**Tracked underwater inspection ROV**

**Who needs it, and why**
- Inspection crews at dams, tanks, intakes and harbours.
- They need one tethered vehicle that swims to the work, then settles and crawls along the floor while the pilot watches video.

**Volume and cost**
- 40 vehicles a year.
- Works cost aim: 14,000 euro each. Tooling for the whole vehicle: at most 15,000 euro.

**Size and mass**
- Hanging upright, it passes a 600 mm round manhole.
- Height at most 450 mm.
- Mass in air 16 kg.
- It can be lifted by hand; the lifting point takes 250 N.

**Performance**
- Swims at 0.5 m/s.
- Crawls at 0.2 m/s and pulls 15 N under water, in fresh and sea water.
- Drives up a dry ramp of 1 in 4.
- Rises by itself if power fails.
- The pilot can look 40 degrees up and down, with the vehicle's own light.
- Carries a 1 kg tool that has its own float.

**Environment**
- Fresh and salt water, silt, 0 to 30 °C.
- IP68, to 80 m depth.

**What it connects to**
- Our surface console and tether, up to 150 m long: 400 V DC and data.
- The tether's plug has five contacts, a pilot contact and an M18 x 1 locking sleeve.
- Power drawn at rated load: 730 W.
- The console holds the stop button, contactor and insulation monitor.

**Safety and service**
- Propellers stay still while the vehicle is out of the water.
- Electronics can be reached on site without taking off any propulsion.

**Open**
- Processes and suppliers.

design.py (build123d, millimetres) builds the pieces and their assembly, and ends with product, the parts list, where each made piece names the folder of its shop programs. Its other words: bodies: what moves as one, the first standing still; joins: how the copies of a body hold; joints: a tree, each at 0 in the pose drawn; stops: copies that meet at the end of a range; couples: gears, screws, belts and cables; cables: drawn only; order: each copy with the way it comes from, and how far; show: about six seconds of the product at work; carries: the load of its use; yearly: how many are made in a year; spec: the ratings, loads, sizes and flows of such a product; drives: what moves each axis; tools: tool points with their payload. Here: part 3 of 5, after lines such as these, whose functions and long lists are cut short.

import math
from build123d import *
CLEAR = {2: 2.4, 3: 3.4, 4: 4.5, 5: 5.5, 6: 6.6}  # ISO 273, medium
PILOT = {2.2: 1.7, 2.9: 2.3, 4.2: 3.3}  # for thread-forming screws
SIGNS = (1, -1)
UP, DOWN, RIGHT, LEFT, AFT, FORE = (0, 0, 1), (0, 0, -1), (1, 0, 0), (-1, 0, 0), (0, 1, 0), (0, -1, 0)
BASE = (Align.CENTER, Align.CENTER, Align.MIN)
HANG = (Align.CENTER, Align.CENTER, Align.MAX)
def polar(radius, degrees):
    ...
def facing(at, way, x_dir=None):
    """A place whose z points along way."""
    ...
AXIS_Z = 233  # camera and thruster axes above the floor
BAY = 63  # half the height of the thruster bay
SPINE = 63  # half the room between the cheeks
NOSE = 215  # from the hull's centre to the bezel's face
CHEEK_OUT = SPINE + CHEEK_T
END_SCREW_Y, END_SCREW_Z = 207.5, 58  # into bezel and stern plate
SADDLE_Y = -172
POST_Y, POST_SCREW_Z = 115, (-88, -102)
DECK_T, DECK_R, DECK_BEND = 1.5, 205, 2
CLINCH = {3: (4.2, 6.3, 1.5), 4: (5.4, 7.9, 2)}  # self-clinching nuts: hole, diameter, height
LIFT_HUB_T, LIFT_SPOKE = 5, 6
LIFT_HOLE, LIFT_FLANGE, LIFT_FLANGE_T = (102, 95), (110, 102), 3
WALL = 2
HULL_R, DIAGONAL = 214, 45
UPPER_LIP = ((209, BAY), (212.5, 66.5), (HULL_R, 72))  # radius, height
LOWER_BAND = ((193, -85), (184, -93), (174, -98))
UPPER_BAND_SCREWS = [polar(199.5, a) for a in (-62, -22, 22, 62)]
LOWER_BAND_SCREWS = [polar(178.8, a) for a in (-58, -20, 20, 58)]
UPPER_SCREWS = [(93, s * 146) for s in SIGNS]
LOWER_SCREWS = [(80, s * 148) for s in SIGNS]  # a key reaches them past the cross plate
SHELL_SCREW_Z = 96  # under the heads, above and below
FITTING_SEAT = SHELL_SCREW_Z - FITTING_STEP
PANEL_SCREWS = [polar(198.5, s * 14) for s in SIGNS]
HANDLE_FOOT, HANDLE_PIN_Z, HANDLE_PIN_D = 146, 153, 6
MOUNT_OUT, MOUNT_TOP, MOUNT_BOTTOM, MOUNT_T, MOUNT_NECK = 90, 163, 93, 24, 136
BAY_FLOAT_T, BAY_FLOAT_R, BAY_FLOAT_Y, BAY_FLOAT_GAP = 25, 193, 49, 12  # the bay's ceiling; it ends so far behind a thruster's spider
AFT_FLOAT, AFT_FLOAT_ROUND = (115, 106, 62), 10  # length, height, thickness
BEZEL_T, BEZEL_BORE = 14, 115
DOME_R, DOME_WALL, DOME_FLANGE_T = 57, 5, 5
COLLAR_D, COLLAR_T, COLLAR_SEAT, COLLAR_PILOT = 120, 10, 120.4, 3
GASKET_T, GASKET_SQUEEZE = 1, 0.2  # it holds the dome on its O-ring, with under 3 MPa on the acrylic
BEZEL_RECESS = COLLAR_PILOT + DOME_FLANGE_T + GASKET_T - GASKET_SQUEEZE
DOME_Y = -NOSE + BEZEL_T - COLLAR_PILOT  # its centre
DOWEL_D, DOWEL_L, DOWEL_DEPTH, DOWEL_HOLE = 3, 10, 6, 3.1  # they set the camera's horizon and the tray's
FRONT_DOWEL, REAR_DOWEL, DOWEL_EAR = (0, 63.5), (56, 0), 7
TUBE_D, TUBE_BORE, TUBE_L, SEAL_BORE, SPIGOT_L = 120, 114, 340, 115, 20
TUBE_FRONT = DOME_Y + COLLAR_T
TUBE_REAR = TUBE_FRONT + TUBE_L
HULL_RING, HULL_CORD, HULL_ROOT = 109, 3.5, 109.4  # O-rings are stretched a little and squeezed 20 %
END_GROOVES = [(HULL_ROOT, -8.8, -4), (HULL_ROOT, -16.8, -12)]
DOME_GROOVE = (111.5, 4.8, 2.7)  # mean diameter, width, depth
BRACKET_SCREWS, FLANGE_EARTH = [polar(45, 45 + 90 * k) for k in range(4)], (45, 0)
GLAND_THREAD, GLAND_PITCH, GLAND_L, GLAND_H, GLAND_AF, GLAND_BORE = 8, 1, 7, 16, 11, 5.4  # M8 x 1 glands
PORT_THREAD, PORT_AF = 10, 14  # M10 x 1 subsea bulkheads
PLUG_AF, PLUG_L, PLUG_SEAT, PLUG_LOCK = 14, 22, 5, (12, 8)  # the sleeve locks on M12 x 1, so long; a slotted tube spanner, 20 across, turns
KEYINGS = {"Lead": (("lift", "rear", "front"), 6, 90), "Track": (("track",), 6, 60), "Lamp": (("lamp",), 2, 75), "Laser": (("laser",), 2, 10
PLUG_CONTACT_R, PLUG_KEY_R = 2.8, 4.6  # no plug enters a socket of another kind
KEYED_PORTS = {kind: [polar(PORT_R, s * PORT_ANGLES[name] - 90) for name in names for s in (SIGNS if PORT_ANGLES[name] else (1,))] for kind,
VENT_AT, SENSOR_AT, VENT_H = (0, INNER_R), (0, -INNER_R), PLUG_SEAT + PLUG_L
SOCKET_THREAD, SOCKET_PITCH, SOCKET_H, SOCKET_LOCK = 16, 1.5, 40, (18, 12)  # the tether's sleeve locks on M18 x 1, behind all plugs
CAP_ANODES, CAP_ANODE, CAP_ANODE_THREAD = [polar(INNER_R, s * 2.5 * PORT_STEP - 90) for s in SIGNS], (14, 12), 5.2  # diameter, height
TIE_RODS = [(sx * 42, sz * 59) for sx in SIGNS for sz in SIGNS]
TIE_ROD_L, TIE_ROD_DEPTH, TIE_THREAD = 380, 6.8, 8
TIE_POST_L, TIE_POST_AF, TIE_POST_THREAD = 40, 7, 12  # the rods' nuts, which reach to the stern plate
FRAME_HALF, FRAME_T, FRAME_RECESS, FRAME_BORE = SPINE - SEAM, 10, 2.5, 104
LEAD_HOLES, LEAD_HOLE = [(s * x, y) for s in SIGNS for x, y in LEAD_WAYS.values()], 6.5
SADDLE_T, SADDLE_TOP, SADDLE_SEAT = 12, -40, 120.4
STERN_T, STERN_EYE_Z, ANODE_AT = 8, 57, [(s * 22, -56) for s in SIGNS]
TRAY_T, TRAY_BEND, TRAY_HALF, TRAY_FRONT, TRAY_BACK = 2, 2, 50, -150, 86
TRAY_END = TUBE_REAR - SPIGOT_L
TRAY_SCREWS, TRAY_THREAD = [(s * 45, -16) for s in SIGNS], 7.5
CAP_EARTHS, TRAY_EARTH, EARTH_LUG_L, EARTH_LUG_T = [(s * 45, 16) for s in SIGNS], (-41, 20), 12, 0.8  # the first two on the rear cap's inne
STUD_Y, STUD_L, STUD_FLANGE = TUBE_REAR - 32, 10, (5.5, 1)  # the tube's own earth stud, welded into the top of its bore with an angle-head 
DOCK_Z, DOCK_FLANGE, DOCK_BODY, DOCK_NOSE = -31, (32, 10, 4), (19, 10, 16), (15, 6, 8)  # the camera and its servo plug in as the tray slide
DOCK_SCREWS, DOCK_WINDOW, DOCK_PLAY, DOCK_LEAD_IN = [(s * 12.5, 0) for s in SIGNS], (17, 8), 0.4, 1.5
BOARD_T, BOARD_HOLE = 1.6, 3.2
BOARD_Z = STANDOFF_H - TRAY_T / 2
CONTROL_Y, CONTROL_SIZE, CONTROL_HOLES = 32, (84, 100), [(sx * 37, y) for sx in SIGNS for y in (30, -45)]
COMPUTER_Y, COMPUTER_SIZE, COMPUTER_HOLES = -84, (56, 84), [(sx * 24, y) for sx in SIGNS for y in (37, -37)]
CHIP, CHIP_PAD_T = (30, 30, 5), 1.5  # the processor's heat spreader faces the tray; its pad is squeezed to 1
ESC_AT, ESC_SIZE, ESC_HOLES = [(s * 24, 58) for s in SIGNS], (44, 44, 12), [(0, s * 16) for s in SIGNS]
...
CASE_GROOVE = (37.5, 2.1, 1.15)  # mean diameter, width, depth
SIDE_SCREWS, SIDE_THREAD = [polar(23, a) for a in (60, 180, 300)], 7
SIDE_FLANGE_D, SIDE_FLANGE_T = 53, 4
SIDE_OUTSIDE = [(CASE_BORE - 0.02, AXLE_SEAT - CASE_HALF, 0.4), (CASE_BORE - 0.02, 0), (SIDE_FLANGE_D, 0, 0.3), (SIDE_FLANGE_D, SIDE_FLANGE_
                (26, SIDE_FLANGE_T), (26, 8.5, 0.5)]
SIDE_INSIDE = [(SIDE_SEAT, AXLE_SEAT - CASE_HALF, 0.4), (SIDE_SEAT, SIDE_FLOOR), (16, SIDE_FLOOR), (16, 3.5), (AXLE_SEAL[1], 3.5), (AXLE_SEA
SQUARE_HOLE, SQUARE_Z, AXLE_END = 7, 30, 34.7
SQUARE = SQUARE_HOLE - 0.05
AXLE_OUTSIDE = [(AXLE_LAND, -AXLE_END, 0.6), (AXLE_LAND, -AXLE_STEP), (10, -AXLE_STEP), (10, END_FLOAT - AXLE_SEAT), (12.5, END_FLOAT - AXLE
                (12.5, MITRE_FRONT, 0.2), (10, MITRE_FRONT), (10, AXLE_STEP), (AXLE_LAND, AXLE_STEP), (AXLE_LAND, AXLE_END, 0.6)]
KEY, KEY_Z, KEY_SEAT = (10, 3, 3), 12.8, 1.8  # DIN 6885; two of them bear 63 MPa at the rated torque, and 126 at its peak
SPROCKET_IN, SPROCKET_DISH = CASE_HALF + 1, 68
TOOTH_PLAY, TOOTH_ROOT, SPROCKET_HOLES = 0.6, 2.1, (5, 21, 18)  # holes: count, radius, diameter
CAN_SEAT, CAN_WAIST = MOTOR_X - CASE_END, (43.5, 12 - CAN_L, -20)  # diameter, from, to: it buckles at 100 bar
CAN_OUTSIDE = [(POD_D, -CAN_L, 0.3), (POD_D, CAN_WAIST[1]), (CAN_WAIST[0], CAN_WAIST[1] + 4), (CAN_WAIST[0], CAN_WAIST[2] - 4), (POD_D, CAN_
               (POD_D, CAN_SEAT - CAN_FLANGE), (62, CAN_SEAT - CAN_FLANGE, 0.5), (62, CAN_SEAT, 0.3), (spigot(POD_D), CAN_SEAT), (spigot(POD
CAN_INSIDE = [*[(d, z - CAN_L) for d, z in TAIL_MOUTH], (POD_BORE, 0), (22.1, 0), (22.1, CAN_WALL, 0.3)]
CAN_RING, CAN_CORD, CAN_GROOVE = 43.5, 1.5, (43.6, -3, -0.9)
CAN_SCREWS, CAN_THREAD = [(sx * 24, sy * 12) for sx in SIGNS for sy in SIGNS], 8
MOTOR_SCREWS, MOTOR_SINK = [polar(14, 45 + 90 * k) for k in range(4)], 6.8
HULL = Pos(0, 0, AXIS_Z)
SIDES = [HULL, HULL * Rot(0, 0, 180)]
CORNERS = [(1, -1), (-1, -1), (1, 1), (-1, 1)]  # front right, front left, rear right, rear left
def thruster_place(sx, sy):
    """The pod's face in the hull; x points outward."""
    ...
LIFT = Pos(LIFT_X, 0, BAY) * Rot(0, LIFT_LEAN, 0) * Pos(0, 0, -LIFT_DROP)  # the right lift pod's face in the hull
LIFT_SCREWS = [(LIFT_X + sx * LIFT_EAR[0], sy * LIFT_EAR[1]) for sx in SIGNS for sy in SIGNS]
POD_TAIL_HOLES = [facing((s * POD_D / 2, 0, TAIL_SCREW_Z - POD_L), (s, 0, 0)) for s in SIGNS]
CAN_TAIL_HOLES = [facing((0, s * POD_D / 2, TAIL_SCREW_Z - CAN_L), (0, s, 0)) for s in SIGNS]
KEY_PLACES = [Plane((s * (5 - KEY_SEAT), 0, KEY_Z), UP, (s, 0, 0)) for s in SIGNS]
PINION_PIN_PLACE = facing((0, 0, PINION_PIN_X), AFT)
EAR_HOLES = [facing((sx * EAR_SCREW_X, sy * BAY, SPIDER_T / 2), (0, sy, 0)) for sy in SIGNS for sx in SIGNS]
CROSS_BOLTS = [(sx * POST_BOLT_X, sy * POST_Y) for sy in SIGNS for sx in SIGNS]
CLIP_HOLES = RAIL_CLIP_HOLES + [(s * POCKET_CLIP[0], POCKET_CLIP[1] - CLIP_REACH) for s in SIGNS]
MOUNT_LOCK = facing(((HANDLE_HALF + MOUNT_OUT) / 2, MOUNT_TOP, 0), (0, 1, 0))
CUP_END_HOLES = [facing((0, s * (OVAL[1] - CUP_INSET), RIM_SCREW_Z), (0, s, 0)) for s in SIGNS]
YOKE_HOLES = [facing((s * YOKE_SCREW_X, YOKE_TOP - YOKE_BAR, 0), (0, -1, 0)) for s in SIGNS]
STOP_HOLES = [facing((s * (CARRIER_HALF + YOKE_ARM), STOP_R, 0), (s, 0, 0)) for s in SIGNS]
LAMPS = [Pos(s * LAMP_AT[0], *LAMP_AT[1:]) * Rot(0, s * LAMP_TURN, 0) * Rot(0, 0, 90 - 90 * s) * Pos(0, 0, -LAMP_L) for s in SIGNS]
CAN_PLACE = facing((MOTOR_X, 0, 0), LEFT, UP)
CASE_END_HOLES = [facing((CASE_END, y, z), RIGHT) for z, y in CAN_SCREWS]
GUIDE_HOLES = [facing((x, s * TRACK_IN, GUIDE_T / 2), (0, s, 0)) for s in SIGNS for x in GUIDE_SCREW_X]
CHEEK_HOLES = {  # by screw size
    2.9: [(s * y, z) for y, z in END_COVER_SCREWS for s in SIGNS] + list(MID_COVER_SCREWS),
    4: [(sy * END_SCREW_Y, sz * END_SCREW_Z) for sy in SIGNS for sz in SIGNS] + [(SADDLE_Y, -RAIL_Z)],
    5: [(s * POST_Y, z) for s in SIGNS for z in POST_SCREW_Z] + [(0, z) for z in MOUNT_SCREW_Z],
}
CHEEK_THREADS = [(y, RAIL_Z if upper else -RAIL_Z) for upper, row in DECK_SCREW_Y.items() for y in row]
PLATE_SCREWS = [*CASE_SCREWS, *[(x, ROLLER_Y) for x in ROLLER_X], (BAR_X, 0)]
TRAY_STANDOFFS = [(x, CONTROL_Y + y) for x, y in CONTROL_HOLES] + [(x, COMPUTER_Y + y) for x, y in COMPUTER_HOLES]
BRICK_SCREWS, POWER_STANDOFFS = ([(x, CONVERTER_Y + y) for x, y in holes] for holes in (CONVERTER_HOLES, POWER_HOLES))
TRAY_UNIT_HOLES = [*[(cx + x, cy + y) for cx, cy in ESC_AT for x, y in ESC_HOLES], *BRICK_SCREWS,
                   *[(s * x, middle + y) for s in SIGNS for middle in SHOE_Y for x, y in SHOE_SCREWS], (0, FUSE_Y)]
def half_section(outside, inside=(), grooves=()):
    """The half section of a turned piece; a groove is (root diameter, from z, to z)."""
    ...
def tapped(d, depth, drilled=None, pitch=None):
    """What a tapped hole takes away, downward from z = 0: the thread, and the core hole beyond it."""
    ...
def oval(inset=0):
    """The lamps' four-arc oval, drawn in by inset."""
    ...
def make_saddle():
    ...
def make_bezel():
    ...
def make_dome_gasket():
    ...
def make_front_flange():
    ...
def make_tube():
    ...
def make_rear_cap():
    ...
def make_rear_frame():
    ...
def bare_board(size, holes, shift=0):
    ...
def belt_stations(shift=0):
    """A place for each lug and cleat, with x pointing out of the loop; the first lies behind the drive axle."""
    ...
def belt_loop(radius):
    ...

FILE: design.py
def belt_ribs(root, tip, widths):
    """Ribs across the belt, from inside its carcass, through its face at radius root, to tip."""
    foot, top = widths[0] / 2, widths[1] / 2
    with BuildSketch() as ribs:
        with Locations(*belt_stations()):
            Polygon((BELT_LINE, -foot), (root, -foot), (tip, -top), (tip, top), (root, foot), (BELT_LINE, foot), align=None)
    return ribs.sketch


def make_carcass():
    """One cord, wound on the mould's core; in each upper run it steps over to its next turn."""
    turns = [(k - (CORD_TURNS - 1) / 2) * CORD_PITCH for k in range(CORD_TURNS)]
    with BuildPart() as cord:
        with BuildSketch(*[Plane.XY.offset(z) for z in turns]):
            add(belt_loop(BELT_LINE + CORD / 2))
            add(belt_loop(BELT_LINE - CORD / 2), mode=Mode.SUBTRACT)
            Rectangle(WHEELBASE, AXLE_Z, align=Align.MIN, mode=Mode.SUBTRACT)
        extrude(amount=CORD / 2, both=True)
        with BuildSketch(Plane.XZ.offset(-BELT_LINE)):
            with Locations(*[(0, z - CORD / 2) for z in turns[:-1]]):
                Polygon((0, 0), (WHEELBASE, CORD_PITCH), (WHEELBASE, CORD_PITCH + CORD), (0, CORD), align=None)
        extrude(amount=CORD / 2, both=True)
    return cord.part


def make_belt():
    with BuildPart() as belt:
        with BuildSketch():
            add(belt_loop(BELT_OUT))
            add(belt_loop(BELT_IN), mode=Mode.SUBTRACT)
            add(belt_ribs(BELT_OUT, AXLE_Z, CLEAT))
        extrude(amount=BELT_W / 2, both=True)
        extrude(belt_ribs(BELT_IN, LUG_TIP, LUG), LUG_W / 2, dir=UP, both=True)
        with BuildSketch(Plane.XY.offset(LUG_W / 2)):
            with Locations(*belt_stations(0.5)):
                with Locations((BELT_IN, 0)):
                    Rectangle(2 * (BELT_LINE - BELT_IN), CORD_RIB)
            add(belt_loop(BELT_LINE - CORD / 2), mode=Mode.INTERSECT)
        extrude(amount=-BELT_W, mode=Mode.SUBTRACT)
        add(make_carcass(), mode=Mode.SUBTRACT)
    return belt.part


def tooth_gap():
    """The gap for one lug, on the sprocket's -x side."""
    foot, top, height = LUG[0] / 2 + TOOTH_PLAY, LUG[1] / 2 + TOOTH_PLAY, LUG[2] + TOOTH_PLAY
    mouth = foot + (foot - top) * 4 / height
    with BuildSketch() as gap:
        Polygon((-BELT_IN - 4, -mouth), (height - BELT_IN, -top), (height - BELT_IN, top), (-BELT_IN - 4, mouth), align=None)
        fillet(gap.vertices().group_by(Axis.X)[-1], TOOTH_ROOT)
    return gap.sketch


def sprocket_outline():
    with BuildSketch() as wheel:
        Circle(BELT_IN)
        with PolarLocations(0, TEETH):
            add(tooth_gap(), mode=Mode.SUBTRACT)
    return wheel.sketch


def make_sprocket():
    with BuildPart() as sprocket:
        with BuildSketch(Plane.XY.offset(SPROCKET_IN)):
            add(sprocket_outline())
        extrude(amount=BELT_W / 2 - SPROCKET_IN)
        Cylinder(SPROCKET_DISH / 2, SQUARE_Z, align=BASE, mode=Mode.SUBTRACT)
        with BuildSketch():
            with PolarLocations(SPROCKET_HOLES[1], SPROCKET_HOLES[0]):
                Circle(SPROCKET_HOLES[2] / 2)
            Rectangle(SQUARE_HOLE, SQUARE_HOLE)
        extrude(amount=BELT_W, mode=Mode.SUBTRACT)
    return sprocket.part


def make_idler():
    count, radius, d = IDLER_HOLES
    with BuildPart() as idler:
        revolve(half_section(IDLER_OUTSIDE, IDLER_INSIDE), Axis.Z)
        with PolarLocations(radius, count):
            Hole(d / 2)
    return idler.part


def make_roller():
    with BuildPart() as roller:
        revolve(half_section(ROLLER_OUTSIDE, ROLLER_INSIDE), Axis.Z)
    return roller.part


def spacer_axle(outside):
    with BuildPart() as axle:
        revolve(half_section(outside), Axis.Z)
        with Locations(*[facing((0, 0, s * TRACK_IN), (0, 0, s)) for s in SIGNS]):
            add(tapped(4, END_THREAD), mode=Mode.SUBTRACT)
    return axle.part


def make_roller_axle():
    return spacer_axle(ROLLER_AXLE_OUTSIDE)


def make_idler_axle():
    return spacer_axle(IDLER_AXLE_OUTSIDE)


def make_tension_bar():
    with BuildPart() as bar:
        Box(BAR_SIDE, BAR_SIDE, 2 * TRACK_IN)
        with Locations(*[facing((0, 0, s * TRACK_IN), (0, 0, s)) for s in SIGNS]):
            add(tapped(4, END_THREAD), mode=Mode.SUBTRACT)
        with Locations(facing((0, 0, 0), RIGHT)):
            Hole(5 / 2)
    return bar.part


def make_belt_guide():
    """The lugs slide on its top face, z = GUIDE_T."""
    with BuildPart() as guide:
        with Locations((GUIDE_X[0], 0)):
            Box(GUIDE_X[1] - GUIDE_X[0], 2 * TRACK_IN, GUIDE_T, align=(Align.MIN, Align.CENTER, Align.MIN))
        chamfer(guide.edges().filter_by(Axis.Y).group_by(Axis.Z)[-1], GUIDE_RAMP)
        with Locations(*GUIDE_HOLES):
            Hole(PILOT[4.2] / 2, GUIDE_PILOT)
    return guide.part


def case_outline():
    start, end, waist, radius = CASE_WAIST
    half = [(CASE_END, CASE_R), (CASE_WING, CASE_R), (end, waist), (start, waist), polar(CASE_EAR, 60), polar(CASE_FLANK, 120)]
    with BuildSketch() as outline:
        Polygon(*half, (-CASE_EAR, 0), *[(x, -y) for x, y in reversed(half)], align=None)
        fillet([v for v in outline.vertices() if v.X < start], CASE_CORNER)
        fillet([v for v in outline.vertices() if round(v.X, 3) in (start, end)], radius)
    return outline.sketch


def make_gear_case():
    """It is dry, with a charge of grease on the gears."""
    mean, width, depth = CASE_GROOVE
    with BuildPart() as case:
        extrude(case_outline(), CASE_HALF, both=True)
        with Locations((CASE_WING, 0)):
            Box(CASE_END - CASE_WING, 2 * CASE_R, 2 * TRACK_IN, align=(Align.MIN, Align.CENTER, Align.CENTER))
        Hole(CASE_BORE / 2)
        for d, end in CASE_STEPS:
            with Locations(facing((CASE_END, 0, 0), RIGHT)):
                Hole(d / 2, CASE_END - end)
        with Locations(facing((CASE_END, 0, 0), RIGHT)):  # leads the can's O-ring in
            Cone(POD_D / 2, POD_D / 2 + CAN_LEAD_IN, CAN_LEAD_IN, align=HANG, mode=Mode.SUBTRACT)
        for s in SIGNS:
            with BuildSketch(Plane.XY.offset(s * CASE_HALF)):
                Circle((mean + width) / 2)
                Circle((mean - width) / 2, mode=Mode.SUBTRACT)
            extrude(amount=-s * depth, mode=Mode.SUBTRACT)
            with Locations(*[facing((x, y, s * CASE_HALF), (0, 0, s)) for x, y in SIDE_SCREWS]):
                add(tapped(3, SIDE_THREAD), mode=Mode.SUBTRACT)
            with Locations(*[facing((x, y, s * TRACK_IN), (0, 0, s)) for x, y in CASE_SCREWS]):
                add(tapped(4, END_THREAD), mode=Mode.SUBTRACT)
        with Locations(*CASE_END_HOLES):
            add(tapped(3, CAN_THREAD), mode=Mode.SUBTRACT)
    return case.part


def make_side_cap():
    with BuildPart() as cap:
        revolve(half_section(SIDE_OUTSIDE, SIDE_INSIDE), Axis.Z)
        with Locations(*SIDE_SCREWS):
            Hole(CLEAR[3] / 2)
    return cap.part


def make_pinion_sleeve():
    with BuildPart() as housing:
        revolve(half_section(SLEEVE_OUTSIDE, SLEEVE_INSIDE), Axis.Z)
    return housing.part


def flatted_bore():
    with BuildSketch() as bore:
        Circle(MOTOR_SHAFT_D / 2 + MOTOR_PLAY)
        with Locations((MOTOR_FLAT + MOTOR_PLAY, 0)):
            Rectangle(MOTOR_SHAFT_D, MOTOR_SHAFT_D, align=(Align.MIN, Align.CENTER), mode=Mode.SUBTRACT)
    return bore.sketch


def make_pinion_shaft():
    """The motor's flatted shaft slides into its head."""
    hollow, end = PINION_HOLLOW
    with BuildPart() as shaft:
        revolve(half_section(PINION_OUTSIDE), Axis.Z)
        Cylinder(hollow / 2, end, align=BASE, mode=Mode.SUBTRACT)
        extrude(flatted_bore(), PINION_TAIL, mode=Mode.SUBTRACT)
        with Locations(PINION_PIN_PLACE):
            Hole(PINION_PIN[0] / 2)
    return shaft.part


def make_drive_axle():
    with BuildPart() as axle:
        revolve(half_section(AXLE_OUTSIDE), Axis.Z)
        for s in SIGNS:
            with BuildSketch(Plane.XY.offset(s * SQUARE_Z)):
                Circle(SQUARE)
                Rectangle(SQUARE, SQUARE, mode=Mode.SUBTRACT)
            extrude(amount=s * SQUARE, mode=Mode.SUBTRACT)
            with Locations(facing((0, 0, s * AXLE_END), (0, 0, s))):
                add(tapped(4, END_THREAD), mode=Mode.SUBTRACT)
        with BuildSketch(*KEY_PLACES):
            SlotOverall(*KEY[:2])
        extrude(amount=2 * KEY[2], mode=Mode.SUBTRACT)
    return axle.part


def make_motor_can():
    with BuildPart() as can:
        revolve(half_section(CAN_OUTSIDE, CAN_INSIDE, [CAN_GROOVE]), Axis.Z)
        with Locations(*CAN_TAIL_HOLES):
            Hole(CLEAR[3] / 2, POD_WALL)
        with Locations(*CAN_SCREWS):
            Hole(CLEAR[3] / 2)
        with Locations(*[(x, y, CAN_WALL) for x, y in MOTOR_SCREWS]):
            CounterSinkHole(CLEAR[3] / 2, MOTOR_SINK / 2, CAN_WALL + 1, 90)
    return can.part


# ---------------------------------------------------------------- Bought parts
def screw(standard, d, length):
    """ISO4762 cap, ISO7380 button, ISO10642 countersunk, ISO4017 hexagon, or a TAPPING pan head."""
    with BuildPart() as part:
        Cylinder(d / 2, length, align=HANG)
        chamfer(part.edges().sort_by(Axis.Z)[0], 0.12 * d)
        top = {"ISO4762": d, "ISO7380": 0.55 * d, "TAPPING": 0.83 * d, "ISO4017": 0.7 * d}.get(standard, 0)
        if standard == "ISO4762":
            Cylinder({2: 3.8, 3: 5.5, 4: 7, 6: 10}[d] / 2, top, align=BASE)
            chamfer(part.edges().group_by(Axis.Z)[-1], 0.08 * d)
        elif standard == "ISO10642":
            Cone(d / 2, 1.12 * d, 0.62 * d, align=HANG)
        elif standard == "ISO4017":
            extrude(hexagon(1.6 * d), top)
        elif top:
            Cylinder(0.95 * d, top, align=BASE)
            chamfer(part.edges().group_by(Axis.Z)[-1], 0.4 * d)
        if standard != "ISO4017":
            with BuildSketch(Plane.XY.offset(top)):
                add(hexagon((0.8 if standard == "ISO4762" else 0.55) * d))
            extrude(amount=-0.4 * d, mode=Mode.SUBTRACT)
    return part.part


def hexagon(across_flats):
    with BuildSketch() as shape:
        RegularPolygon(across_flats / 2, 6, major_radius=False)
    return shape.sketch


def nut(d, across_flats, height, dome=0):
    with BuildPart() as part:
        extrude(hexagon(across_flats), height)
        if dome:
            Cylinder(0.47 * across_flats, height + dome, align=BASE)
            fillet(part.edges().group_by(Axis.Z)[-1], 0.44 * across_flats)
        Hole(d / 2, DOME_NUT_THREAD if dome else None)
    return part.part


def make_tie_post():
    with BuildPart() as post:
        extrude(hexagon(TIE_POST_AF), TIE_POST_L)
        with Locations((0, 0, 0), (0, 0, TIE_POST_L)):
            Hole(4 / 2, TIE_POST_THREAD)
    return post.part


def sleeve(bore, outside, low, high, edge=0):
    """A washer, pin, rod, insert or bearing ring."""
    with BuildPart() as part:
        with Locations((0, 0, low)):
            Cylinder(outside / 2, high - low, align=BASE)
        if bore:
            Hole(bore / 2)
        if edge:
            chamfer(part.edges().filter_by(GeomType.CIRCLE), edge)
    return part.part


def bearing_ring(size, outer):
    bore, outside, width = size
    split = bore + 0.32 * (outside - bore)
    return sleeve(split + 0.5, outside, 0, width, 0.2) if outer else sleeve(bore, split, 0, width, 0.2)


def lip_seal(size):
    """Its open side, toward +z, faces the water; its lip is a little smaller than the shaft."""
    bore, outside, width = size
    r, big = bore / 2 - 0.15, outside / 2
    with BuildPart() as seal:
        with BuildSketch(Plane.XZ):
            Polygon((r + 1, 0), (big - 0.4, 0), (big, 0.5), (big, width), (big - 1.3, width), (big - 1.3, 1.8), (r + 2, 1.8), (r + 2, 0.9 * width),
                    (r + 0.8, 0.9 * width), (r, 0.75 * width), (r, 0.6 * width), (r + 1, 0.3 * width), align=None)
        revolve(axis=Axis.Z)
    return seal.part


def o_ring(bore, cord):
    with BuildPart() as ring:
        Torus((bore + cord) / 2, cord / 2)
    return ring.part


def make_lamp_seal():
    """A round O-ring, as it lies in the cup's oval groove."""
    with BuildPart() as ring:
        with BuildSketch(Plane.XZ):
            with Locations((OVAL[0] - CUP_GROOVE[0], 0)):
                Circle(LAMP_CORD / 2)
        sweep(path=oval(CUP_GROOVE[0]).wire())
    return ring.part


def clinch_nut(d):
    hole, outside, height = CLINCH[d]
    with BuildPart() as part:
        Cylinder(outside / 2, height, align=BASE)
        Cylinder(hole / 2, 0.9, align=HANG)
        Hole(d / 2)
    return part.part


def make_lock_nut():
    with BuildPart() as part:
        extrude(hexagon(7), 3.2)
        Cylinder(6.6 / 2, 5, align=BASE)
        chamfer(part.edges().group_by(Axis.Z)[-1], 0.5)
        Hole(4 / 2)
    return part.part


def port_fitting(thread, across_flats, height, bore, length=GLAND_L):
    """A gland, plug, sensor or socket that screws into a wall and seals on an O-ring under its hexagon."""
    with BuildPart() as part:
        Cylinder(thread / 2, length, align=HANG)
        extrude(hexagon(across_flats), PLUG_SEAT)
        Cylinder(across_flats / 2 - 0.8, height, align=BASE)
        chamfer(part.edges().group_by(Axis.Z)[-1], 0.8)
        if bore:
            Hole(bore / 2)
    return part.part


def make_vent_plug():
    with BuildPart() as vent:
        add(port_fitting(GLAND_THREAD, GLAND_AF, VENT_H, 0))
        with BuildSketch(Plane.XY.offset(VENT_H)):
            add(hexagon(GLAND_AF))
        extrude(amount=-8)
    return vent.part


def keyed_socket(kind):
    (lock, length), (_, contacts, key) = PLUG_LOCK, KEYINGS[kind]
    with BuildPart() as socket:
        Cylinder(PORT_THREAD / 2, GLAND_L, align=HANG)
        extrude(hexagon(PORT_AF), PLUG_SEAT)
        Cylinder(lock / 2, PLUG_SEAT + length, align=BASE)
        with Locations((0, 0, PLUG_SEAT + length)):
            with PolarLocations(PLUG_CONTACT_R, contacts):
                Hole(0.6, length)
            with Locations(polar(PLUG_KEY_R, key)):
                Hole(0.6, 3)  # for the plug's key
    return socket.part


def keyed_plug(kind):
    """The hexagon sleeve turns on the keyed body, and draws its seal on the socket's face."""
    lock, length = PLUG_LOCK
    with BuildPart() as plug:
        with BuildSketch(Plane.XY.offset(1)):
            add(hexagon(PLUG_AF))
        extrude(amount=length + 5)
        Cylinder(lock / 2 - 1, PLUG_L, align=BASE)
        chamfer(plug.edges().group_by(Axis.Z)[-1], 1.5)
        Hole(lock / 2, length)
        with Locations((*polar(PLUG_KEY_R, KEYINGS[kind][2]), length - 2.5)):
            Cylinder(0.5, 3, align=BASE)
    return plug.part


def make_dock_plug():
    with BuildPart() as plug:
        Box(*DOCK_FLANGE, align=BASE)
        Box(*DOCK_BODY, align=BASE)
        with Locations((0, 0, DOCK_BODY[2])):
            Box(*DOCK_NOSE, align=BASE)
        chamfer(plug.edges().group_by(Axis.Z)[-1], DOCK_LEAD_IN)
        with Locations(*DOCK_SCREWS):
            Hole(3 / 2)
    return plug.part


def make_dock_socket():
    height = TRAY_FRONT - DOME_Y + BRACKET_Z - DOCK_BODY[2] - DOCK_PLAY
    with BuildPart() as socket:
        Box(*DOCK_FLANGE, align=BASE)
        Box(*DOCK_BODY[:2], height, align=BASE)
        with Locations((0, 0, height)):
            Box(*[size + DOCK_PLAY for size in DOCK_NOSE], align=HANG, mode=Mode.SUBTRACT)
        with Locations(*DOCK_SCREWS):
            Hole(3 / 2)
    return socket.part


def make_bond_stud():
    flange, height = STUD_FLANGE
    with BuildPart() as stud:
        Cylinder(flange / 2, height, align=BASE)
        Cylinder(4 / 2, STUD_L, align=BASE)
        chamfer(stud.edges().group_by(Axis.Z)[-1], 0.4)
    return stud.part


def ring_lug(d):
    with BuildPart() as lug:
        Cylinder(d - 0.2, EARTH_LUG_T, align=BASE)
        Box(EARTH_LUG_L, 3, EARTH_LUG_T, align=(Align.MIN, Align.CENTER, Align.MIN))
        with Locations(facing((EARTH_LUG_L, 0, 1.6), RIGHT)):
            Cylinder(1.6, 6, align=HANG)
        Hole(d / 2 + 0.1)
    return lug.part


def make_tether_socket():
    """The vehicle has the pins, and the live tether the sockets. The short pin is the pilot: it makes last and breaks first."""
    lock, length = SOCKET_LOCK
    with BuildPart() as inlet:
        add(port_fitting(SOCKET_THREAD, 20, SOCKET_H - length, 0))
        Cylinder(lock / 2, SOCKET_H, align=BASE)
        with Locations((0, 0, SOCKET_H)):
            Hole(lock / 2 - 1.5, length)
        with Locations((0, 0, SOCKET_H - length)):
            with PolarLocations(4.5, 5):
                Cylinder(1, length - 3, align=BASE)
            Cylinder(1, length / 2 - 1, align=BASE)
            with Locations((1.5 - lock / 2, 0)):
                Box(2, 2, length, align=BASE)  # the key
    return inlet.part


def make_dome():
    with BuildPart() as dome:
        with BuildSketch(Plane.XZ):
            Circle(DOME_R)
            Rectangle(COLLAR_D / 2, DOME_FLANGE_T, align=Align.MIN)
            Circle(DOME_R - DOME_WALL, mode=Mode.SUBTRACT)
            Rectangle(COLLAR_D, COLLAR_D, align=Align.MIN, mode=Mode.INTERSECT)
        revolve(axis=Axis.Z)
    return dome.part


def make_eye_bolt():
    with BuildPart() as bolt:
        Cylinder(6 / 2, 13, align=HANG)
        Cylinder(10, 2.7, align=BASE)
        with Locations((0, 0, 2.7)):
            Cone(9.8, 2.2, 3.3, align=BASE)
        with Locations(Location((0, 0, 18), (90, 0, 0))):
            Torus(14, 4)
    return bolt.part


def make_stator():
    with BuildPart() as stack:
        Cylinder(STATOR_D / 2, STACK, align=HANG)
        Hole(GAP_D / 2)
        with PolarLocations(GAP_D / 2, 12):
            Box(2.4, 1.2, STACK, align=HANG, mode=Mode.SUBTRACT)
    return stack.part


def make_windings():
    with BuildPart() as coils:
        with Locations((0, 0, WINDING / 2), (0, 0, -STACK - WINDING / 2)):
            Cylinder(STATOR_D / 2 - 1.6, WINDING)
        Hole(GAP_D / 2 + 1.3)
        ends = coils.edges().filter_by(GeomType.CIRCLE).group_by(Axis.Z)
        chamfer(ends[0] + ends[-1], 1)
    return coils.part


def make_rotor():
    with BuildPart() as rotor:
        Cylinder(GAP_D / 2 - 0.4, STACK + 4, align=HANG)
        Hole(ROTOR_BORE / 2)
        with PolarLocations(GAP_D / 2, 14):
            Box(5, 0.5, STACK + 4, align=HANG, mode=Mode.SUBTRACT)
    return rotor.part


def make_gearhead():
    with BuildPart() as box:
        Cylinder(36 / 2, 39.5, align=HANG)
        chamfer(box.edges().filter_by(GeomType.CIRCLE), 0.4)
        Cylinder(22 / 2, 2.5, align=BASE)
        with Locations(*MOTOR_SCREWS):
            Hole(3 / 2, 7)
        Hole(MOTOR_SHAFT_D / 2 + 0.1, 7)
    return box.part


def make_track_motor():
    with BuildPart() as motor:
        with Locations((0, 0, -39.5)):
            Cylinder(35.8 / 2, 57, align=HANG)
            Cylinder(32 / 2, 71, align=HANG)  # the encoder
        with Locations((0, 0, -110.5)):
            Box(30, 15, 4.5, align=HANG)  # its six-way plug
    return motor.part


def make_motor_shaft():
    with BuildPart() as shaft:
        with Locations((0, 0, -6.9)):
            Cylinder(MOTOR_SHAFT_D / 2, 26.9, align=BASE)
        chamfer(shaft.edges().group_by(Axis.Z)[-1], 0.4)
        with Locations((MOTOR_FLAT + 4, 0, 5)):
            Box(8, 8, 15, align=BASE, mode=Mode.SUBTRACT)
    return shaft.part


def mitre_gear(phase):
    """The toothed end of a mitre gear; its cone's apex is the origin, its back toward +z."""
    radius = MITRE_MODULE * MITRE_TEETH / 2
    cone = radius * math.sqrt(2)
    toe = 1 - MITRE_FACE / cone
    base = cone * math.cos(math.radians(20))

    def involute(r):
        angle = math.acos(min(base / r, 1))
        return math.tan(angle) - angle

    flank = [(h, (cone + h) * (math.pi * MITRE_MODULE / 4 / cone + involute(cone) - involute(cone + h)) - BACKLASH / 2)
             for h in (MITRE_MODULE * f for f in (-1.6, -0.65, -0.3, 0, 0.35, 0.7, 1))]
    root = 1.25 * MITRE_MODULE / math.sqrt(2)
    with BuildPart() as tooth:
        for f in (1, toe):
            with BuildSketch(Plane((f * radius, 0, f * radius), (1, 0, -1), (1, 0, 1))):
                Polygon(*[(f * h, -f * w) for h, w in flank], *[(f * h, f * w) for h, w in reversed(flank)], align=None)
        loft(ruled=True)
    with BuildPart() as gear:
        with BuildSketch(Plane.XZ):
            Polygon((0, MITRE_FRONT), (toe * (radius - root) - 0.6, MITRE_FRONT), (radius - root, radius + root + 0.1), (radius - root, MITRE_BACK - 0.5),
                    (0, MITRE_BACK - 0.5), align=None)
        revolve(axis=Axis.Z)
        with PolarLocations(0, MITRE_TEETH, phase):
            add(tooth.part)
    return gear.part


def make_crown_gear():
    with BuildPart() as gear:
        add(mitre_gear(180 / MITRE_TEETH))
        with Locations((0, 0, MITRE_BACK)):
            Cylinder(CROWN_HUB / 2, 2, align=HANG)
        Hole(10 / 2)
        Box(12.8, KEY[1], 2 * MITRE_BACK, mode=Mode.SUBTRACT)
    return gear.part


def make_pinion():
    with BuildPart() as gear:
        add(mitre_gear(0))
        with Locations((0, 0, PINION_SEATS[0])):
            Cylinder(PINION_HUB / 2, PINION_SEATS[0] - MITRE_FRONT, align=HANG)
        Hole(PINION_BORE / 2)
        with Locations(PINION_PIN_PLACE):
            Hole(PINION_PIN[0] / 2)
    return gear.part


def make_pinion_pin():
    """A slotted spring pin, which grips its drilled holes; the slot lies in the line of the load."""
    d, length = PINION_PIN
    with BuildPart() as pin:
        Cylinder(d / 2, length, align=HANG)
        chamfer(pin.edges().filter_by(GeomType.CIRCLE), PINION_PIN_CHAMFER, PINION_PIN_WALL / 2)
        Hole(d / 2 - PINION_PIN_WALL)
        Box(PINION_PIN_SLOT, d, length, align=(Align.CENTER, Align.MAX, Align.MAX), mode=Mode.SUBTRACT)
    return pin.part


def make_key():
    with BuildPart() as key:
        with BuildSketch():
            SlotOverall(*KEY[:2])
        extrude(amount=KEY[2])
    return key.part


def make_servo():
    """z = 0 under its ears; the output points to +z."""
    middle = SERVO_NOSE - SERVO_L / 2
    with BuildPart() as case:
        with Locations((middle, 0, -15.9)):
            Box(SERVO_L, SERVO_W, 22.7, align=BASE)
        with Locations((middle, 0)):
            Box(32.3, SERVO_W, 2.5, align=BASE)
        fillet(case.edges().filter_by(Axis.Z), 0.6)
        Cylinder(11.6 / 2, 10.8, align=BASE)
        with Locations((0, 0, 10.8)):
            Hole(SPLINE_D / 2 + 0.1, 2)
        with Locations(*[(-z, 0) for z in SERVO_EARS]):
            Hole(CLEAR[2] / 2)
    return case.part


def make_servo_output():
    top = SERVO_X - SPLINE_X
    with BuildPart() as output:
        with Locations((0, 0, top)):
            Cylinder(SPLINE_D / 2, 4.9, align=HANG)
            with PolarLocations(SPLINE_D / 2, SPLINE_TEETH):
                Box(0.5, 0.3, 2.6, align=HANG, mode=Mode.SUBTRACT)
            Hole(2 / 2, 4.6)
    return output.part


def make_servo_horn():
    with BuildPart() as horn:
        with BuildSketch():
            SlotOverall(*HORN[:2])
            Circle(SPLINE_D / 2 + 0.05, mode=Mode.SUBTRACT)
            with PolarLocations(SPLINE_D / 2, SPLINE_TEETH):
                Rectangle(0.4, 0.3)
        extrude(amount=HORN[2])
    return horn.part


def make_camera():
    """z = 0 on the tilt axis."""
    with BuildPart() as camera:
        with Locations((0, 0, CRADLE_BACK + CRADLE_T)):
            Box(24, 24, BOARD_T, align=BASE)
            Box(14, 14, 10, align=BASE)
            Cylinder(7, 20, align=BASE)
        with Locations((0, 0, 14)):
            Cylinder(11, 12, align=BASE)
        with Locations((0, 0, 26)):
            Cone(6, 9.5, 2, align=HANG, mode=Mode.SUBTRACT)
        with Locations(*CAMERA_SCREWS):
            Hole(CLEAR[2] / 2)
    return camera.part


def make_pivot_bush():
    with BuildPart() as bush:
        Cylinder(9.5 / 2, 0.75, align=BASE)
        Cylinder(5.5 / 2, 5.25, align=HANG)
        Hole(4.05 / 2)
    return bush.part


def cased_unit(size, holes):
    """A cased unit with tapped holes in its base plate."""
    with BuildPart() as unit:
        Box(*size, align=BASE)
        chamfer(unit.edges().group_by(Axis.Z)[-1], 1)
        with Locations(*holes):
            Hole(3 / 2, 6)
    return unit.part


def make_converter():
    """Its base plate lies on the tray; the power board stands on its four tapped bosses, and is soldered on its pins."""
    top = CONVERTER_SIZE[2]
    with BuildPart() as brick:
        Box(*CONVERTER_SIZE, align=BASE)
        fillet(brick.edges().filter_by(Axis.Z), 2)
        with Locations(*[(x, y, top) for x, y in CONVERTER_HOLES]):
            Cylinder(3, CONVERTER_BOSS, align=BASE)
            Hole(3 / 2)
        for x, y, d in CONVERTER_PINS:
            with Locations((x, y, top)):
                Cylinder(d / 2, CONVERTER_BOSS + BOARD_T + 1, align=BASE)
    return brick.part


def make_computer():
    with BuildPart() as module:
        add(bare_board(COMPUTER_SIZE, COMPUTER_HOLES))
        Box(*CHIP, align=HANG)
        with Locations((0, 32, BOARD_T), (0, -34, BOARD_T)):
            Box(34, 14, 11, align=BASE)  # modem and sockets
    return module.part


def make_chip_pad():
    with BuildPart() as pad:
        Box(*CHIP[:2], CHIP_PAD_T, align=BASE)
    return pad.part


def make_grommet():
    with BuildPart() as grommet:
        revolve(half_section([(11, -1.5, 0.5), (11, PLATE_T + 1.5, 0.5)], [(5.2, -1.5), (5.2, PLATE_T + 1.5)], [(GROMMET_HOLE, 0, PLATE_T)]), Axis.Z)
    return grommet.part


def make_lead_bush():
    with BuildPart() as bush:
        Cylinder(8 / 2, 1, align=BASE)
        Cylinder(LEAD_HOLE / 2, FRAME_T, align=HANG)
        Hole(5.3 / 2)
    return bush.part


def make_p_clip():
    """For a 5 mm lead along y, over x = 0."""
    with BuildPart() as clip:
        with BuildSketch(Plane.XZ):
            with Locations((0, CLIP_R)):
                Circle(CLIP_R)
            Rectangle(CLIP_REACH + 5, CLIP_T, align=Align.MIN)
            with Locations((0, CLIP_R)):
                Circle(2.55, mode=Mode.SUBTRACT)
        extrude(amount=5, both=True)
        with Locations((CLIP_REACH, 0)):
            Hole(2.2)
    return clip.part


# ---------------------------------------------------------------- Where every copy stands
def forward(y, z=AXIS_Z):
    """A frame on the centre plane that looks forward: x right, y up."""
    return facing((0, y, z), FORE, RIGHT)


def backward(y, z=AXIS_Z):
    return facing((0, y, z), AFT, LEFT)


def within(frames, *places):
    """Each place in each frame."""
    return [frame * (at if isinstance(at, Location) else Pos(*at)) for frame in frames for at in places]


def raised(places, by):
    return within(places, (0, 0, by))


def under(points, z):
    """Places at height z that look down."""
    return [facing((x, y, z), DOWN) for x, y in points]


def over(points, z):
    return [Pos(x, y, z) for x, y in points]


def side_by_side(x, y, z):
    """A frame on the right and one on the left that look at each other; y is up."""
    return [facing((s * x, y, z), (-s, 0, 0), (0, -s, 0)) for s in SIGNS]


def through_cheeks(points, x=CHEEK_OUT):
    return [facing((s * abs(x), y, AXIS_Z + z), (s * math.copysign(1, x), 0, 0)) for s in SIGNS for y, z in points]


FLIP = Rot(180, 0, 0)
BEZEL = forward(BEZEL_T - NOSE)
FLANGE, CAP, FRAME = forward(TUBE_FRONT), backward(TUBE_REAR), backward(TUBE_REAR + COLLAR_T - FRAME_RECESS)
STERN, SADDLE = backward(END_SCREW_Y - STERN_T / 2), backward(SADDLE_Y - SADDLE_T / 2)
CAP_LUGS = [CAP * facing((x, y, -SPIGOT_L), DOWN, (-x, 0, 0)) for x, y in CAP_EARTHS]  # for the wires from the tether's pin and to the tube
LUGS_AT = [CAP_LUGS[0], HULL * Pos(*TRAY_EARTH, TRAY_T / 2), FLANGE * facing((*FLANGE_EARTH, -SPIGOT_L), DOWN, FORE), CAP_LUGS[1]]
STUD = HULL * facing((0, STUD_Y, math.sqrt(TUBE_BORE**2 - STUD_FLANGE[0] ** 2) / 2), DOWN, FORE)
DOCK_PLUG, DOCK_SOCKET = forward(TRAY_FRONT, AXIS_Z + DOCK_Z), backward(DOME_Y - BRACKET_Z, AXIS_Z + DOCK_Z)
COMPUTER = HULL * Pos(0, COMPUTER_Y, -BOARD_Z) * Rot(0, 180, 0)
EYE, HEAD = forward(DOME_Y), forward(SADDLE_Y, HEAD_Z)
SERVO = EYE * facing((SERVO_X, 0, 0), LEFT, DOWN)
HANDLE = forward(0)
MOUNTS = [HANDLE, HANDLE * Rot(0, 180, 0)]
UPPER_DECKS, LOWER_DECKS = within(SIDES, Pos(0, 0, BAY)), within(SIDES, Pos(0, 0, -BAY) * FLIP)
THRUSTERS = [HULL * thruster_place(sx, sy) for sx, sy in CORNERS]
LIFTS = within(SIDES, LIFT)
PODS = THRUSTERS + LIFTS
POD_TAILS = [facing((pod * Pos(0, 0, -POD_L)).position, pod.z_axis.direction, port) for pod, port in zip(PODS, (UP, UP, UP, UP, AFT, AFT))]
BLADE_ANGLES = (6, 6, 30, 30, 20, 20)
ROTORS = [pod * Rot(0, 0, angle) for pod, angle in zip(PODS, BLADE_ANGLES)]

CUPS = within([HEAD], *LAMPS)
POSTS = [facing((0, s * POST_Y + POST_T / 2, CROSS_TOP), FORE, RIGHT) for s in SIGNS]
CROSS = Pos(0, 0, CROSS_TOP - CROSS_T)
TRACKS = [facing((s * TRACK_X, WHEELBASE / 2, AXLE_Z), LEFT, FORE) for s in SIGNS]  # right, left
INBOARD = [track * (Pos() if s > 0 else FLIP) for track, s in zip(TRACKS, SIGNS)]  # z toward the middle
AXLE_ENDS = within(TRACKS, Pos(), FLIP)
CANS = within(TRACKS, CAN_PLACE)
CAN_TAILS = [facing((can * Pos(0, 0, -CAN_L)).position, AFT, port) for can, port in zip(CANS, (RIGHT, LEFT))]
PINIONS = within(TRACKS, facing((0, 0, 0), RIGHT, UP))
TAILS = POD_TAILS + CAN_TAILS


def through_plates(points, inner, z=BELT_W / 2):
    """Screws through the inner or outer plate of both tracks; a negative z puts their heads inside."""
    sides = [s if inner else -s for s in SIGNS]
    return [track * facing((x, y, s * abs(z)), (0, 0, s * z)) for track, s in zip(TRACKS, sides) for x, y in points]


AT = {
    "Bezel": [BEZEL],
    "Dome gasket": [BEZEL * Pos(0, 0, BEZEL_RECESS - GASKET_T)],
    "Clocking pin": [BEZEL * facing((*FRONT_DOWEL, DOWEL_DEPTH), DOWN), CAP * Pos(*REAR_DOWEL, COLLAR_T - DOWEL_DEPTH)],
    "Dome": [EYE],
    "Dome seal": [EYE * Pos(0, 0, -DOME_GROOVE[2] / 2)],
    "Front flange": [FLANGE],
    "Hull seal": within([FLANGE, CAP], *[(0, 0, (low + high) / 2) for _, low, high in END_GROOVES]),
    "Tube": [backward(TUBE_FRONT)],
    "Rear cap": [CAP],
    "Rear frame": [FRAME],
    "Lead bush": within([FRAME], *over(LEAD_HOLES, FRAME_T)),
    "Tie rod": within([BEZEL], *over(TIE_RODS, TIE_ROD_DEPTH)),
    "Tie post": within([FRAME], *over(TIE_RODS, FRAME_T)),
    "Saddle": [SADDLE],
    **{f"{kind} socket": within([CAP], *over(ports, COLLAR_T)) for kind, ports in KEYED_PORTS.items()},
    **{f"{kind} plug": within([CAP], *over(ports, COLLAR_T + PLUG_SEAT)) for kind, ports in KEYED_PORTS.items()},
    "Tether socket": [CAP * Pos(0, 0, COLLAR_T)],
    "Vent plug": [CAP * Pos(*VENT_AT, COLLAR_T)],
    "Depth sensor": [CAP * Pos(*SENSOR_AT, COLLAR_T)],
    "Cap anode": within([CAP], *over(CAP_ANODES, COLLAR_T)),
    "Cap anode screw": within([CAP], *over(CAP_ANODES, COLLAR_T + CAP_ANODE[1])),
    "Tray": [HULL],
    "Tray screw": [HULL * facing((x, TRAY_END - TRAY_T, z), FORE) for x, z in TRAY_SCREWS],
    "Standoff": within([HULL], *under(TRAY_STANDOFFS, TRAY_T / 2)),
    "Power standoff": within([HULL], *over(POWER_STANDOFFS, -TRAY_T / 2)),
    "Board screw": within([HULL], *over(BRICK_SCREWS + POWER_STANDOFFS, POWER_Z + BOARD_T), *under(TRAY_STANDOFFS, -BOARD_Z - BOARD_T)),
    "Unit screw": within([HULL], *under(TRAY_UNIT_HOLES, -TRAY_T / 2)),
    "Power board": [HULL * Pos(0, CONVERTER_Y, POWER_Z)],
    "Control board": [HULL * Pos(0, CONTROL_Y, -BOARD_Z) * Rot(0, 180, 0)],
    "Computer": [COMPUTER],
    "Chip pad": within([COMPUTER], *under([(0, 0)], -CHIP[2])),
    "Thruster controller": within([HULL], *over(ESC_AT, TRAY_T / 2)),
    "Converter": [HULL * Pos(0, CONVERTER_Y, TRAY_T / 2)],
    "Fuse holder": [HULL * Pos(0, FUSE_Y, TRAY_T / 2)],
    **dict.fromkeys(("Heat shoe", "Gap pad"), [side(y) for side in (forward, backward) for y in SHOE_Y]),
    "Earth lug": LUGS_AT,
    "Earth screw": raised(LUGS_AT, EARTH_LUG_T),
    "Bond stud": [STUD],
    "Bond lug": raised([STUD], STUD_FLANGE[1]),
    "Bond washer": raised([STUD], STUD_FLANGE[1] + EARTH_LUG_T),
    "Bond nut": raised([STUD], STUD_FLANGE[1] + EARTH_LUG_T + WASHER_T),
    "Earth nut": within([HULL], *under([TRAY_EARTH], -TRAY_T / 2)),
    "Dock plug": [DOCK_PLUG],
    "Dock socket": [DOCK_SOCKET],
    "Dock screw": within([DOCK_PLUG], *under(DOCK_SCREWS, -TRAY_T)) + within([DOCK_SOCKET], *under(DOCK_SCREWS, -BRACKET_T)),
    "Camera bracket": [EYE],
    "Bracket screw": within([EYE], *over(BRACKET_SCREWS, BRACKET_Z + BRACKET_T)),
    "Camera cradle": [EYE],
    "Camera": [EYE],
    "Camera screw": within([EYE], *over(CAMERA_SCREWS, CRADLE_BACK + CRADLE_T + BOARD_T)),
    "Tilt servo": [SERVO],
    "Servo output": [SERVO],
    "Servo horn": [SERVO * Pos(0, 0, SERVO_X - SPLINE_X - HORN[2])],
    "Servo screw": [EYE * facing((SERVO_X, 0, z), RIGHT) for z in SERVO_EARS],
    "Horn screw": [EYE * facing((CRADLE_IN, 0, 0), LEFT)],
    "Pivot bush": [EYE * facing((BRACKET_ARMS[1][1], 0, 0), RIGHT)],
    "Pivot pin": [EYE * facing((-CRADLE_IN, 0, 0), LEFT)],

    "Cheek": [facing((x, 0, AXIS_Z), RIGHT, AFT) for x in (SPINE, -CHEEK_OUT)],
    "Cheek screw": through_cheeks(CHEEK_HOLES[4]),
    "Stern plate": [STERN],
    "Tether eye": [STERN * Pos(0, STERN_EYE_Z, STERN_T)],
    "Eye nut": within([STERN], *under([(0, STERN_EYE_Z)], 0)),
    "Stern screw": within([STERN], *over(TIE_RODS, STERN_T)),
    "Anode": within([STERN], *over(ANODE_AT, STERN_T)),
    "Anode screw": within([STERN], *over(ANODE_AT, STERN_T + 8)),
    "Skid post": POSTS,
    "Aft float": side_by_side(AFT_FLOAT[2], POST_Y + (POST_T + AFT_FLOAT[0]) / 2, CROSS_TOP + 1),
    "Post screw": through_cheeks(CHEEK_HOLES[5][:4]),
    "Spine float": side_by_side(SPINE, 0, AXIS_Z),
    "End cover": SIDES,
    "Mid cover": [HULL],
    "Cover screw": through_cheeks(CHEEK_HOLES[2.9]),
    "Handle": [HANDLE],
    "Handle mount": MOUNTS,
    "Mount screw": through_cheeks(CHEEK_HOLES[5][4:], -SPINE),
    "Handle pin": within(MOUNTS, facing((MOUNT_OUT - 16, HANDLE_PIN_Z, 0), RIGHT)),
    "Lock screw": raised(within(MOUNTS, MOUNT_LOCK), 1),
    "Deck": UPPER_DECKS,
    "Lower deck": LOWER_DECKS,
    "Deck screw": through_cheeks(CHEEK_THREADS, CHEEK_OUT + DECK_T),
    "Deck nut": within(UPPER_DECKS, *under(UPPER_SCREWS, 0)) + within(LOWER_DECKS, *under(LOWER_SCREWS, 0)),
    "Lift nut": within(UPPER_DECKS, *under(LIFT_SCREWS, 0)),
    "Side panel": SIDES,
    "Panel screw": within(UPPER_DECKS + LOWER_DECKS, *over(PANEL_SCREWS, DECK_T)),
    **dict.fromkeys(("Right float", "Left float"), raised(UPPER_DECKS, DECK_T)),
    "Lower float": raised(LOWER_DECKS, DECK_T),
    "Bay float": within(UPPER_DECKS, (0, 0, -BAY_FLOAT_T), FLIP),
    **dict.fromkeys(("Upper shell", "Upper band", "Lower shell", "Lower band"), within(SIDES, Rot(0, 0, -DIAGONAL))),
    "Band screw": within(SIDES, *under(UPPER_BAND_SCREWS, UPPER_LIP[2][1] - WALL)) + within(SIDES, *over(LOWER_BAND_SCREWS, LOWER_BAND[0][1] + WALL)),
    "Shoulder fitting": within(SIDES, *over(UPPER_SCREWS, FITTING_SEAT)),
    "Shell screw": within(SIDES, *over(UPPER_SCREWS, SHELL_SCREW_Z)) + within(SIDES, *under(LOWER_SCREWS, -SHELL_SCREW_Z)),

    "Pod": PODS,
    "Stator": raised(PODS, STATOR_Z),
    "Windings": raised(PODS, STATOR_Z),
    "Rotor": raised(ROTORS, ROTOR_Z),
    "Propeller shaft": ROTORS,
    "Pod bearing inner": within(PODS, (0, 0, -POD_WALL), (0, 0, SHAFT_REAR - POD_BEARING[2])),
    "Pod bearing outer": within(PODS, (0, 0, -POD_WALL), (0, 0, SHAFT_REAR - POD_BEARING[2])),
    "Pod seal": within(PODS, (0, 0, SEAL_FLOOR), (0, 0, SEAL_FLOOR + POD_SEAL[2])),
    "Tail cap": TAILS,
    "Tail seal": raised(TAILS, sum(TAIL_GROOVE[1:]) / 2),
    "Tail screw": within(PODS, *POD_TAIL_HOLES) + within(CANS, *CAN_TAIL_HOLES),
    "Tail penetrator": within(TAILS, *under([TAIL_PORT], -TAIL_HEAD)),
    "Drive pin": within(ROTORS, facing((-PIN_L / 2, 0, PIN_Z), RIGHT)),
    "Right propeller": ROTORS[:2],
    "Left propeller": ROTORS[2:4],
    "Right lift propeller": [ROTORS[4]],
    "Left lift propeller": [ROTORS[5]],
    "Propeller washer": raised(ROTORS, SHAFT_SHOULDER),
    "Propeller nut": raised(ROTORS, SHAFT_SHOULDER + WASHER_T),
    "Spider": THRUSTERS,
    "Pod screw": within(THRUSTERS, *over(POD_SCREWS, SPIDER_T)),
    "Lift duct": LIFTS,
    "Lift screw": within(LIFTS, *over(POD_SCREWS, LIFT_HUB_T)),
    "Lift duct screw": within(UPPER_DECKS, *over(LIFT_SCREWS, DECK_T + LIFT_FLANGE_T)),
    "Duct": raised(THRUSTERS, SPIDER_T),
    "Mouth grille": raised(THRUSTERS, SPIDER_T + DUCT_L - GUARD_T),
    "Bay grille": THRUSTERS,
    "Duct screw": within(THRUSTERS, *under(DUCT_SCREWS, -GUARD_EAR[0])),
    "Ear screw": raised(within(THRUSTERS, *EAR_HOLES), DECK_T),

    "Lamp yoke": [HEAD],
    "Yoke screw": within([HEAD], *YOKE_HOLES),
    "Stop pin": raised(within([HEAD], *STOP_HOLES), -STOP_L),
    "Lamp carrier": [HEAD],
    "Knob insert": [HEAD * facing((s * CARRIER_HALF, 0, 0), (s, 0, 0)) for s in SIGNS],
    "Clamp knob": [HEAD * facing((s * (CARRIER_HALF + YOKE_ARM), 0, 0), (s, 0, 0)) for s in SIGNS],
    "Lamp cup": CUPS,
    "Lamp penetrator": within(CUPS, FLIP),
    "LED pad": raised(CUPS, CUP_FLOOR),
    "LED board": raised(CUPS, LED_Z),
    "LED screw": within(CUPS, *over(LED_SCREWS, LED_Z + BOARD_T)),
    "Lamp seal": raised(CUPS, CUP_L - CUP_GROOVE[2] / 2),
    "Lamp window": raised(CUPS, CUP_L),
    "Lamp rim": CUPS,
    "Rim screw": raised(within(CUPS, *CUP_END_HOLES), CUP_INSET),
    "Cup screw": within(CUPS, *under(CUP_SCREWS, -CARRIER_WEB)),
    "Laser": [HEAD * Pos(0, LASER_Y, LASER_Z)],

    "Cross plate": [CROSS],
    "Skid bolt": within([CROSS], *under(CROSS_BOLTS, 0)),
    "Trim weight": [Pos(*at, CROSS_TOP + k * TRIM_T) for at, steel in zip(TRIM_AT, TRIM_STEEL) for k in range(steel)],
    "Keel float": [Pos(*at, CROSS_TOP + k * TRIM_T) for at, steel in zip(TRIM_AT, TRIM_STEEL) for k in range(steel, TRIM_LAYERS)],
    "Trim screw": within([CROSS], *under(TRIM_AT, 0)),
    "Trim washer": over(TRIM_AT, CROSS_TOP + TRIM_LAYERS * TRIM_T),
    "Trim nut": over(TRIM_AT, CROSS_TOP + TRIM_LAYERS * TRIM_T + TRIM_WASHER_T),
    "Payload screw": within([CROSS], *over(PAYLOAD_AT, CROSS_T)),
    "Lead clip": within([CROSS], *[facing((s * RAIL_CLIP_X, y, 0), DOWN, (-s, 0, 0)) for s in SIGNS for y in RAIL_CLIP_Y],
                        *[facing((s * POCKET_CLIP[0], POCKET_CLIP[1], -CLIP_T), UP, FORE) for s in SIGNS]),
    "Clip screw": within([CROSS], *under(CLIP_HOLES, -CLIP_T)),
    "Inner plate": [track * Pos(0, 0, z) for track, z in zip(TRACKS, (TRACK_IN, -BELT_W / 2))],
    "Outer plate": [track * Pos(0, 0, z) for track, z in zip(TRACKS, (-BELT_W / 2, TRACK_IN))],
    "Grommet": [track * Pos(*GROMMET_AT, z) for track, z in zip(TRACKS, (TRACK_IN, -BELT_W / 2))],
    "Cross screw": through_plates([(x, CROSS_SCREW_Y) for x in CROSS_SCREW_X], True, -TRACK_IN),
    "Inner screw": through_plates([*PLATE_SCREWS, (WHEELBASE, 0)], True),
    "Outer screw": through_plates([*PLATE_SCREWS, (WHEELBASE, 0)], False),
    "Guide screw": through_plates([(x, GUIDE_Y) for x in GUIDE_SCREW_X], True) + through_plates([(x, GUIDE_Y) for x in GUIDE_SCREW_X], False),
    "Belt": TRACKS,
    "Carcass": TRACKS,
    "Belt guide": within(TRACKS, Pos(0, GUIDE_T - LUG_TIP) * Rot(90, 0, 0)),
    "Roller axle": within(TRACKS, *[(x, ROLLER_Y) for x in ROLLER_X]),
    "Roller": within(TRACKS, *[(x, ROLLER_Y) for x in ROLLER_X]),
    "Idler axle": within(TRACKS, (WHEELBASE, 0)),
    "Idler": within(INBOARD, *[(WHEELBASE, 0, s * (TRACK_IN + IDLER_COLLAR / 2) / 2) for s in SIGNS]),
    "Tension bar": within(TRACKS, (BAR_X, 0)),
    "Jack screw": within(TRACKS, facing((WHEELBASE - IDLER_COLLAR / 2 - JACK_L, 0, 0), LEFT)),
    "Jack nut": within(TRACKS, facing((BAR_X - BAR_SIDE / 2, 0, 0), LEFT)),
    "Gear case": TRACKS,
    "Side cap": raised(AXLE_ENDS, CASE_HALF),
    "Side seal": raised(AXLE_ENDS, CASE_HALF - CASE_GROOVE[2] / 2),
    "Side screw": within(AXLE_ENDS, *over(SIDE_SCREWS, CASE_HALF + SIDE_FLANGE_T)),
    "Axle bearing inner": raised(AXLE_ENDS, AXLE_SEAT),
    "Axle bearing outer": raised(AXLE_ENDS, AXLE_SEAT),
    "Axle seal": raised(AXLE_ENDS, CASE_HALF + SIDE_INSIDE[3][1]),
    "Drive axle": TRACKS,
    "Key": within(TRACKS, *map(Location, KEY_PLACES)),
    "Crown gear": TRACKS,
    "Gear shim": raised(TRACKS, MITRE_BACK),
    "Sprocket": AXLE_ENDS,
    "Sprocket washer": raised(AXLE_ENDS, BELT_W / 2),
    "Sprocket screw": raised(AXLE_ENDS, BELT_W / 2 + WASHER_T),
    **dict.fromkeys(("Pinion", "Pinion shaft", "Pinion sleeve"), PINIONS),
    "Pinion pin": raised(within(PINIONS, PINION_PIN_PLACE), PINION_PIN[1] / 2),
    **dict.fromkeys(("Pinion bearing inner", "Pinion bearing outer"), within(PINIONS, *[(0, 0, x) for x in PINION_SEATS])),
    "Motor can": CANS,
    "Can seal": raised(CANS, sum(CAN_GROOVE[1:]) / 2),
    "Can screw": within(CANS, *under(CAN_SCREWS, CAN_SEAT - CAN_FLANGE)),
    "Gearhead": CANS,
    "Track motor": CANS,
    "Motor shaft": CANS,
    "Motor screw": within(CANS, *over(MOTOR_SCREWS, CAN_WALL)),
}

SCREWS = {  # all stainless A4
    "Tray screw": ("ISO4762", 3, 8), "Board screw": ("ISO7380", 3, 6), "Unit screw": ("ISO7380", 3, 6), "Bracket screw": ("ISO7380", 3, 8),
    "Earth screw": ("ISO7380", 3, 6), "Camera screw": ("TAPPING", 2.2, 6.5), "Servo screw": ("TAPPING", 2.2, 9.5), "Horn screw": ("ISO4762", 2, 6),
    "Cheek screw": ("ISO7380", 4, 12), "Anode screw": ("ISO7380", 4, 16), "Stern screw": ("ISO7380", 4, 16),
    "Post screw": ("ISO7380", 5, 14), "Cover screw": ("TAPPING", 2.9, 13),
    "Mount screw": ("ISO7380", 5, 14), "Lock screw": ("ISO4762", 4, 8), "Deck screw": ("ISO7380", 4, 6), "Panel screw": ("TAPPING", 2.9, 9.5),
    "Band screw": ("TAPPING", 2.9, 9.5), "Shell screw": ("ISO4762", 4, 35), "Pod screw": ("ISO7380", 3, 12), "Lift screw": ("ISO7380", 3, 10),
    "Duct screw": ("ISO7380", 3, 12), "Ear screw": ("ISO7380", 3, 8), "Yoke screw": ("ISO10642", 4, 12), "LED screw": ("ISO7380", 2.5, 6),
    "Rim screw": ("ISO7380", 2.5, 4), "Cup screw": ("ISO4762", 3, 8), "Skid bolt": ("ISO7380", 6, 20), "Clip screw": ("ISO7380", 4, 10),
    "Cross screw": ("ISO7380", 4, 10), "Inner screw": ("ISO7380", 4, 10), "Outer screw": ("ISO7380", 4, 10), "Guide screw": ("TAPPING", 4.2, 16),
    "Jack screw": ("ISO4017", 5, JACK_L), "Side screw": ("ISO7380", 3, 10), "Sprocket screw": ("ISO7380", 4, 8),
    "Can screw": ("ISO4762", 3, 12), "Motor screw": ("ISO10642", 3, 10), "Tail screw": ("ISO7380", 3, 6), "Lift duct screw": ("ISO7380", 3, 8),
    "Dock screw": ("ISO7380", 3, 6), "Cap anode screw": ("ISO7380", 4, 16), "Trim screw": ("ISO4762", 4, 100), "Payload screw": ("ISO7380", 6, 8),
}


def placed(name, piece=None):
    """All copies of a piece; a screw needs only its name."""
    piece = piece or screw(*SCREWS[name])
    return [at * piece for at in AT[name]]


if __name__ == "__main__":
    assembly = Compound(children=[
        *placed("Bezel", make_bezel()),  # Bezel
        *placed("Dome gasket", make_dome_gasket()),  # Dome gasket
        *placed("Clocking pin", sleeve(0, DOWEL_D, 0, DOWEL_L, 0.3)),  # Clocking pin
        *placed("Dome", make_dome()),  # Dome
        *placed("Dome seal", o_ring(DOME_GROOVE[0] - HULL_CORD, HULL_CORD)),  # Dome seal
        *placed("Front flange", make_front_flange()),  # Front flange
        *placed("Hull seal", o_ring(HULL_RING, HULL_CORD)),  # Hull seal
        *placed("Tube", make_tube()),  # Tube
        *placed("Rear cap", make_rear_cap()),  # Rear cap
        *placed("Rear frame", make_rear_frame()),  # Rear frame
        *placed("Lead bush", make_lead_bush()),  # Lead bush
        *placed("Tie rod", sleeve(0, 4, -TIE_ROD_L, 0, 0.5)),  # Tie rod
        *placed("Tie post", make_tie_post()),  # Tie post
        *placed("Saddle", make_saddle()),  # Saddle
        *placed("Lead socket", keyed_socket("Lead")),  # Lead socket
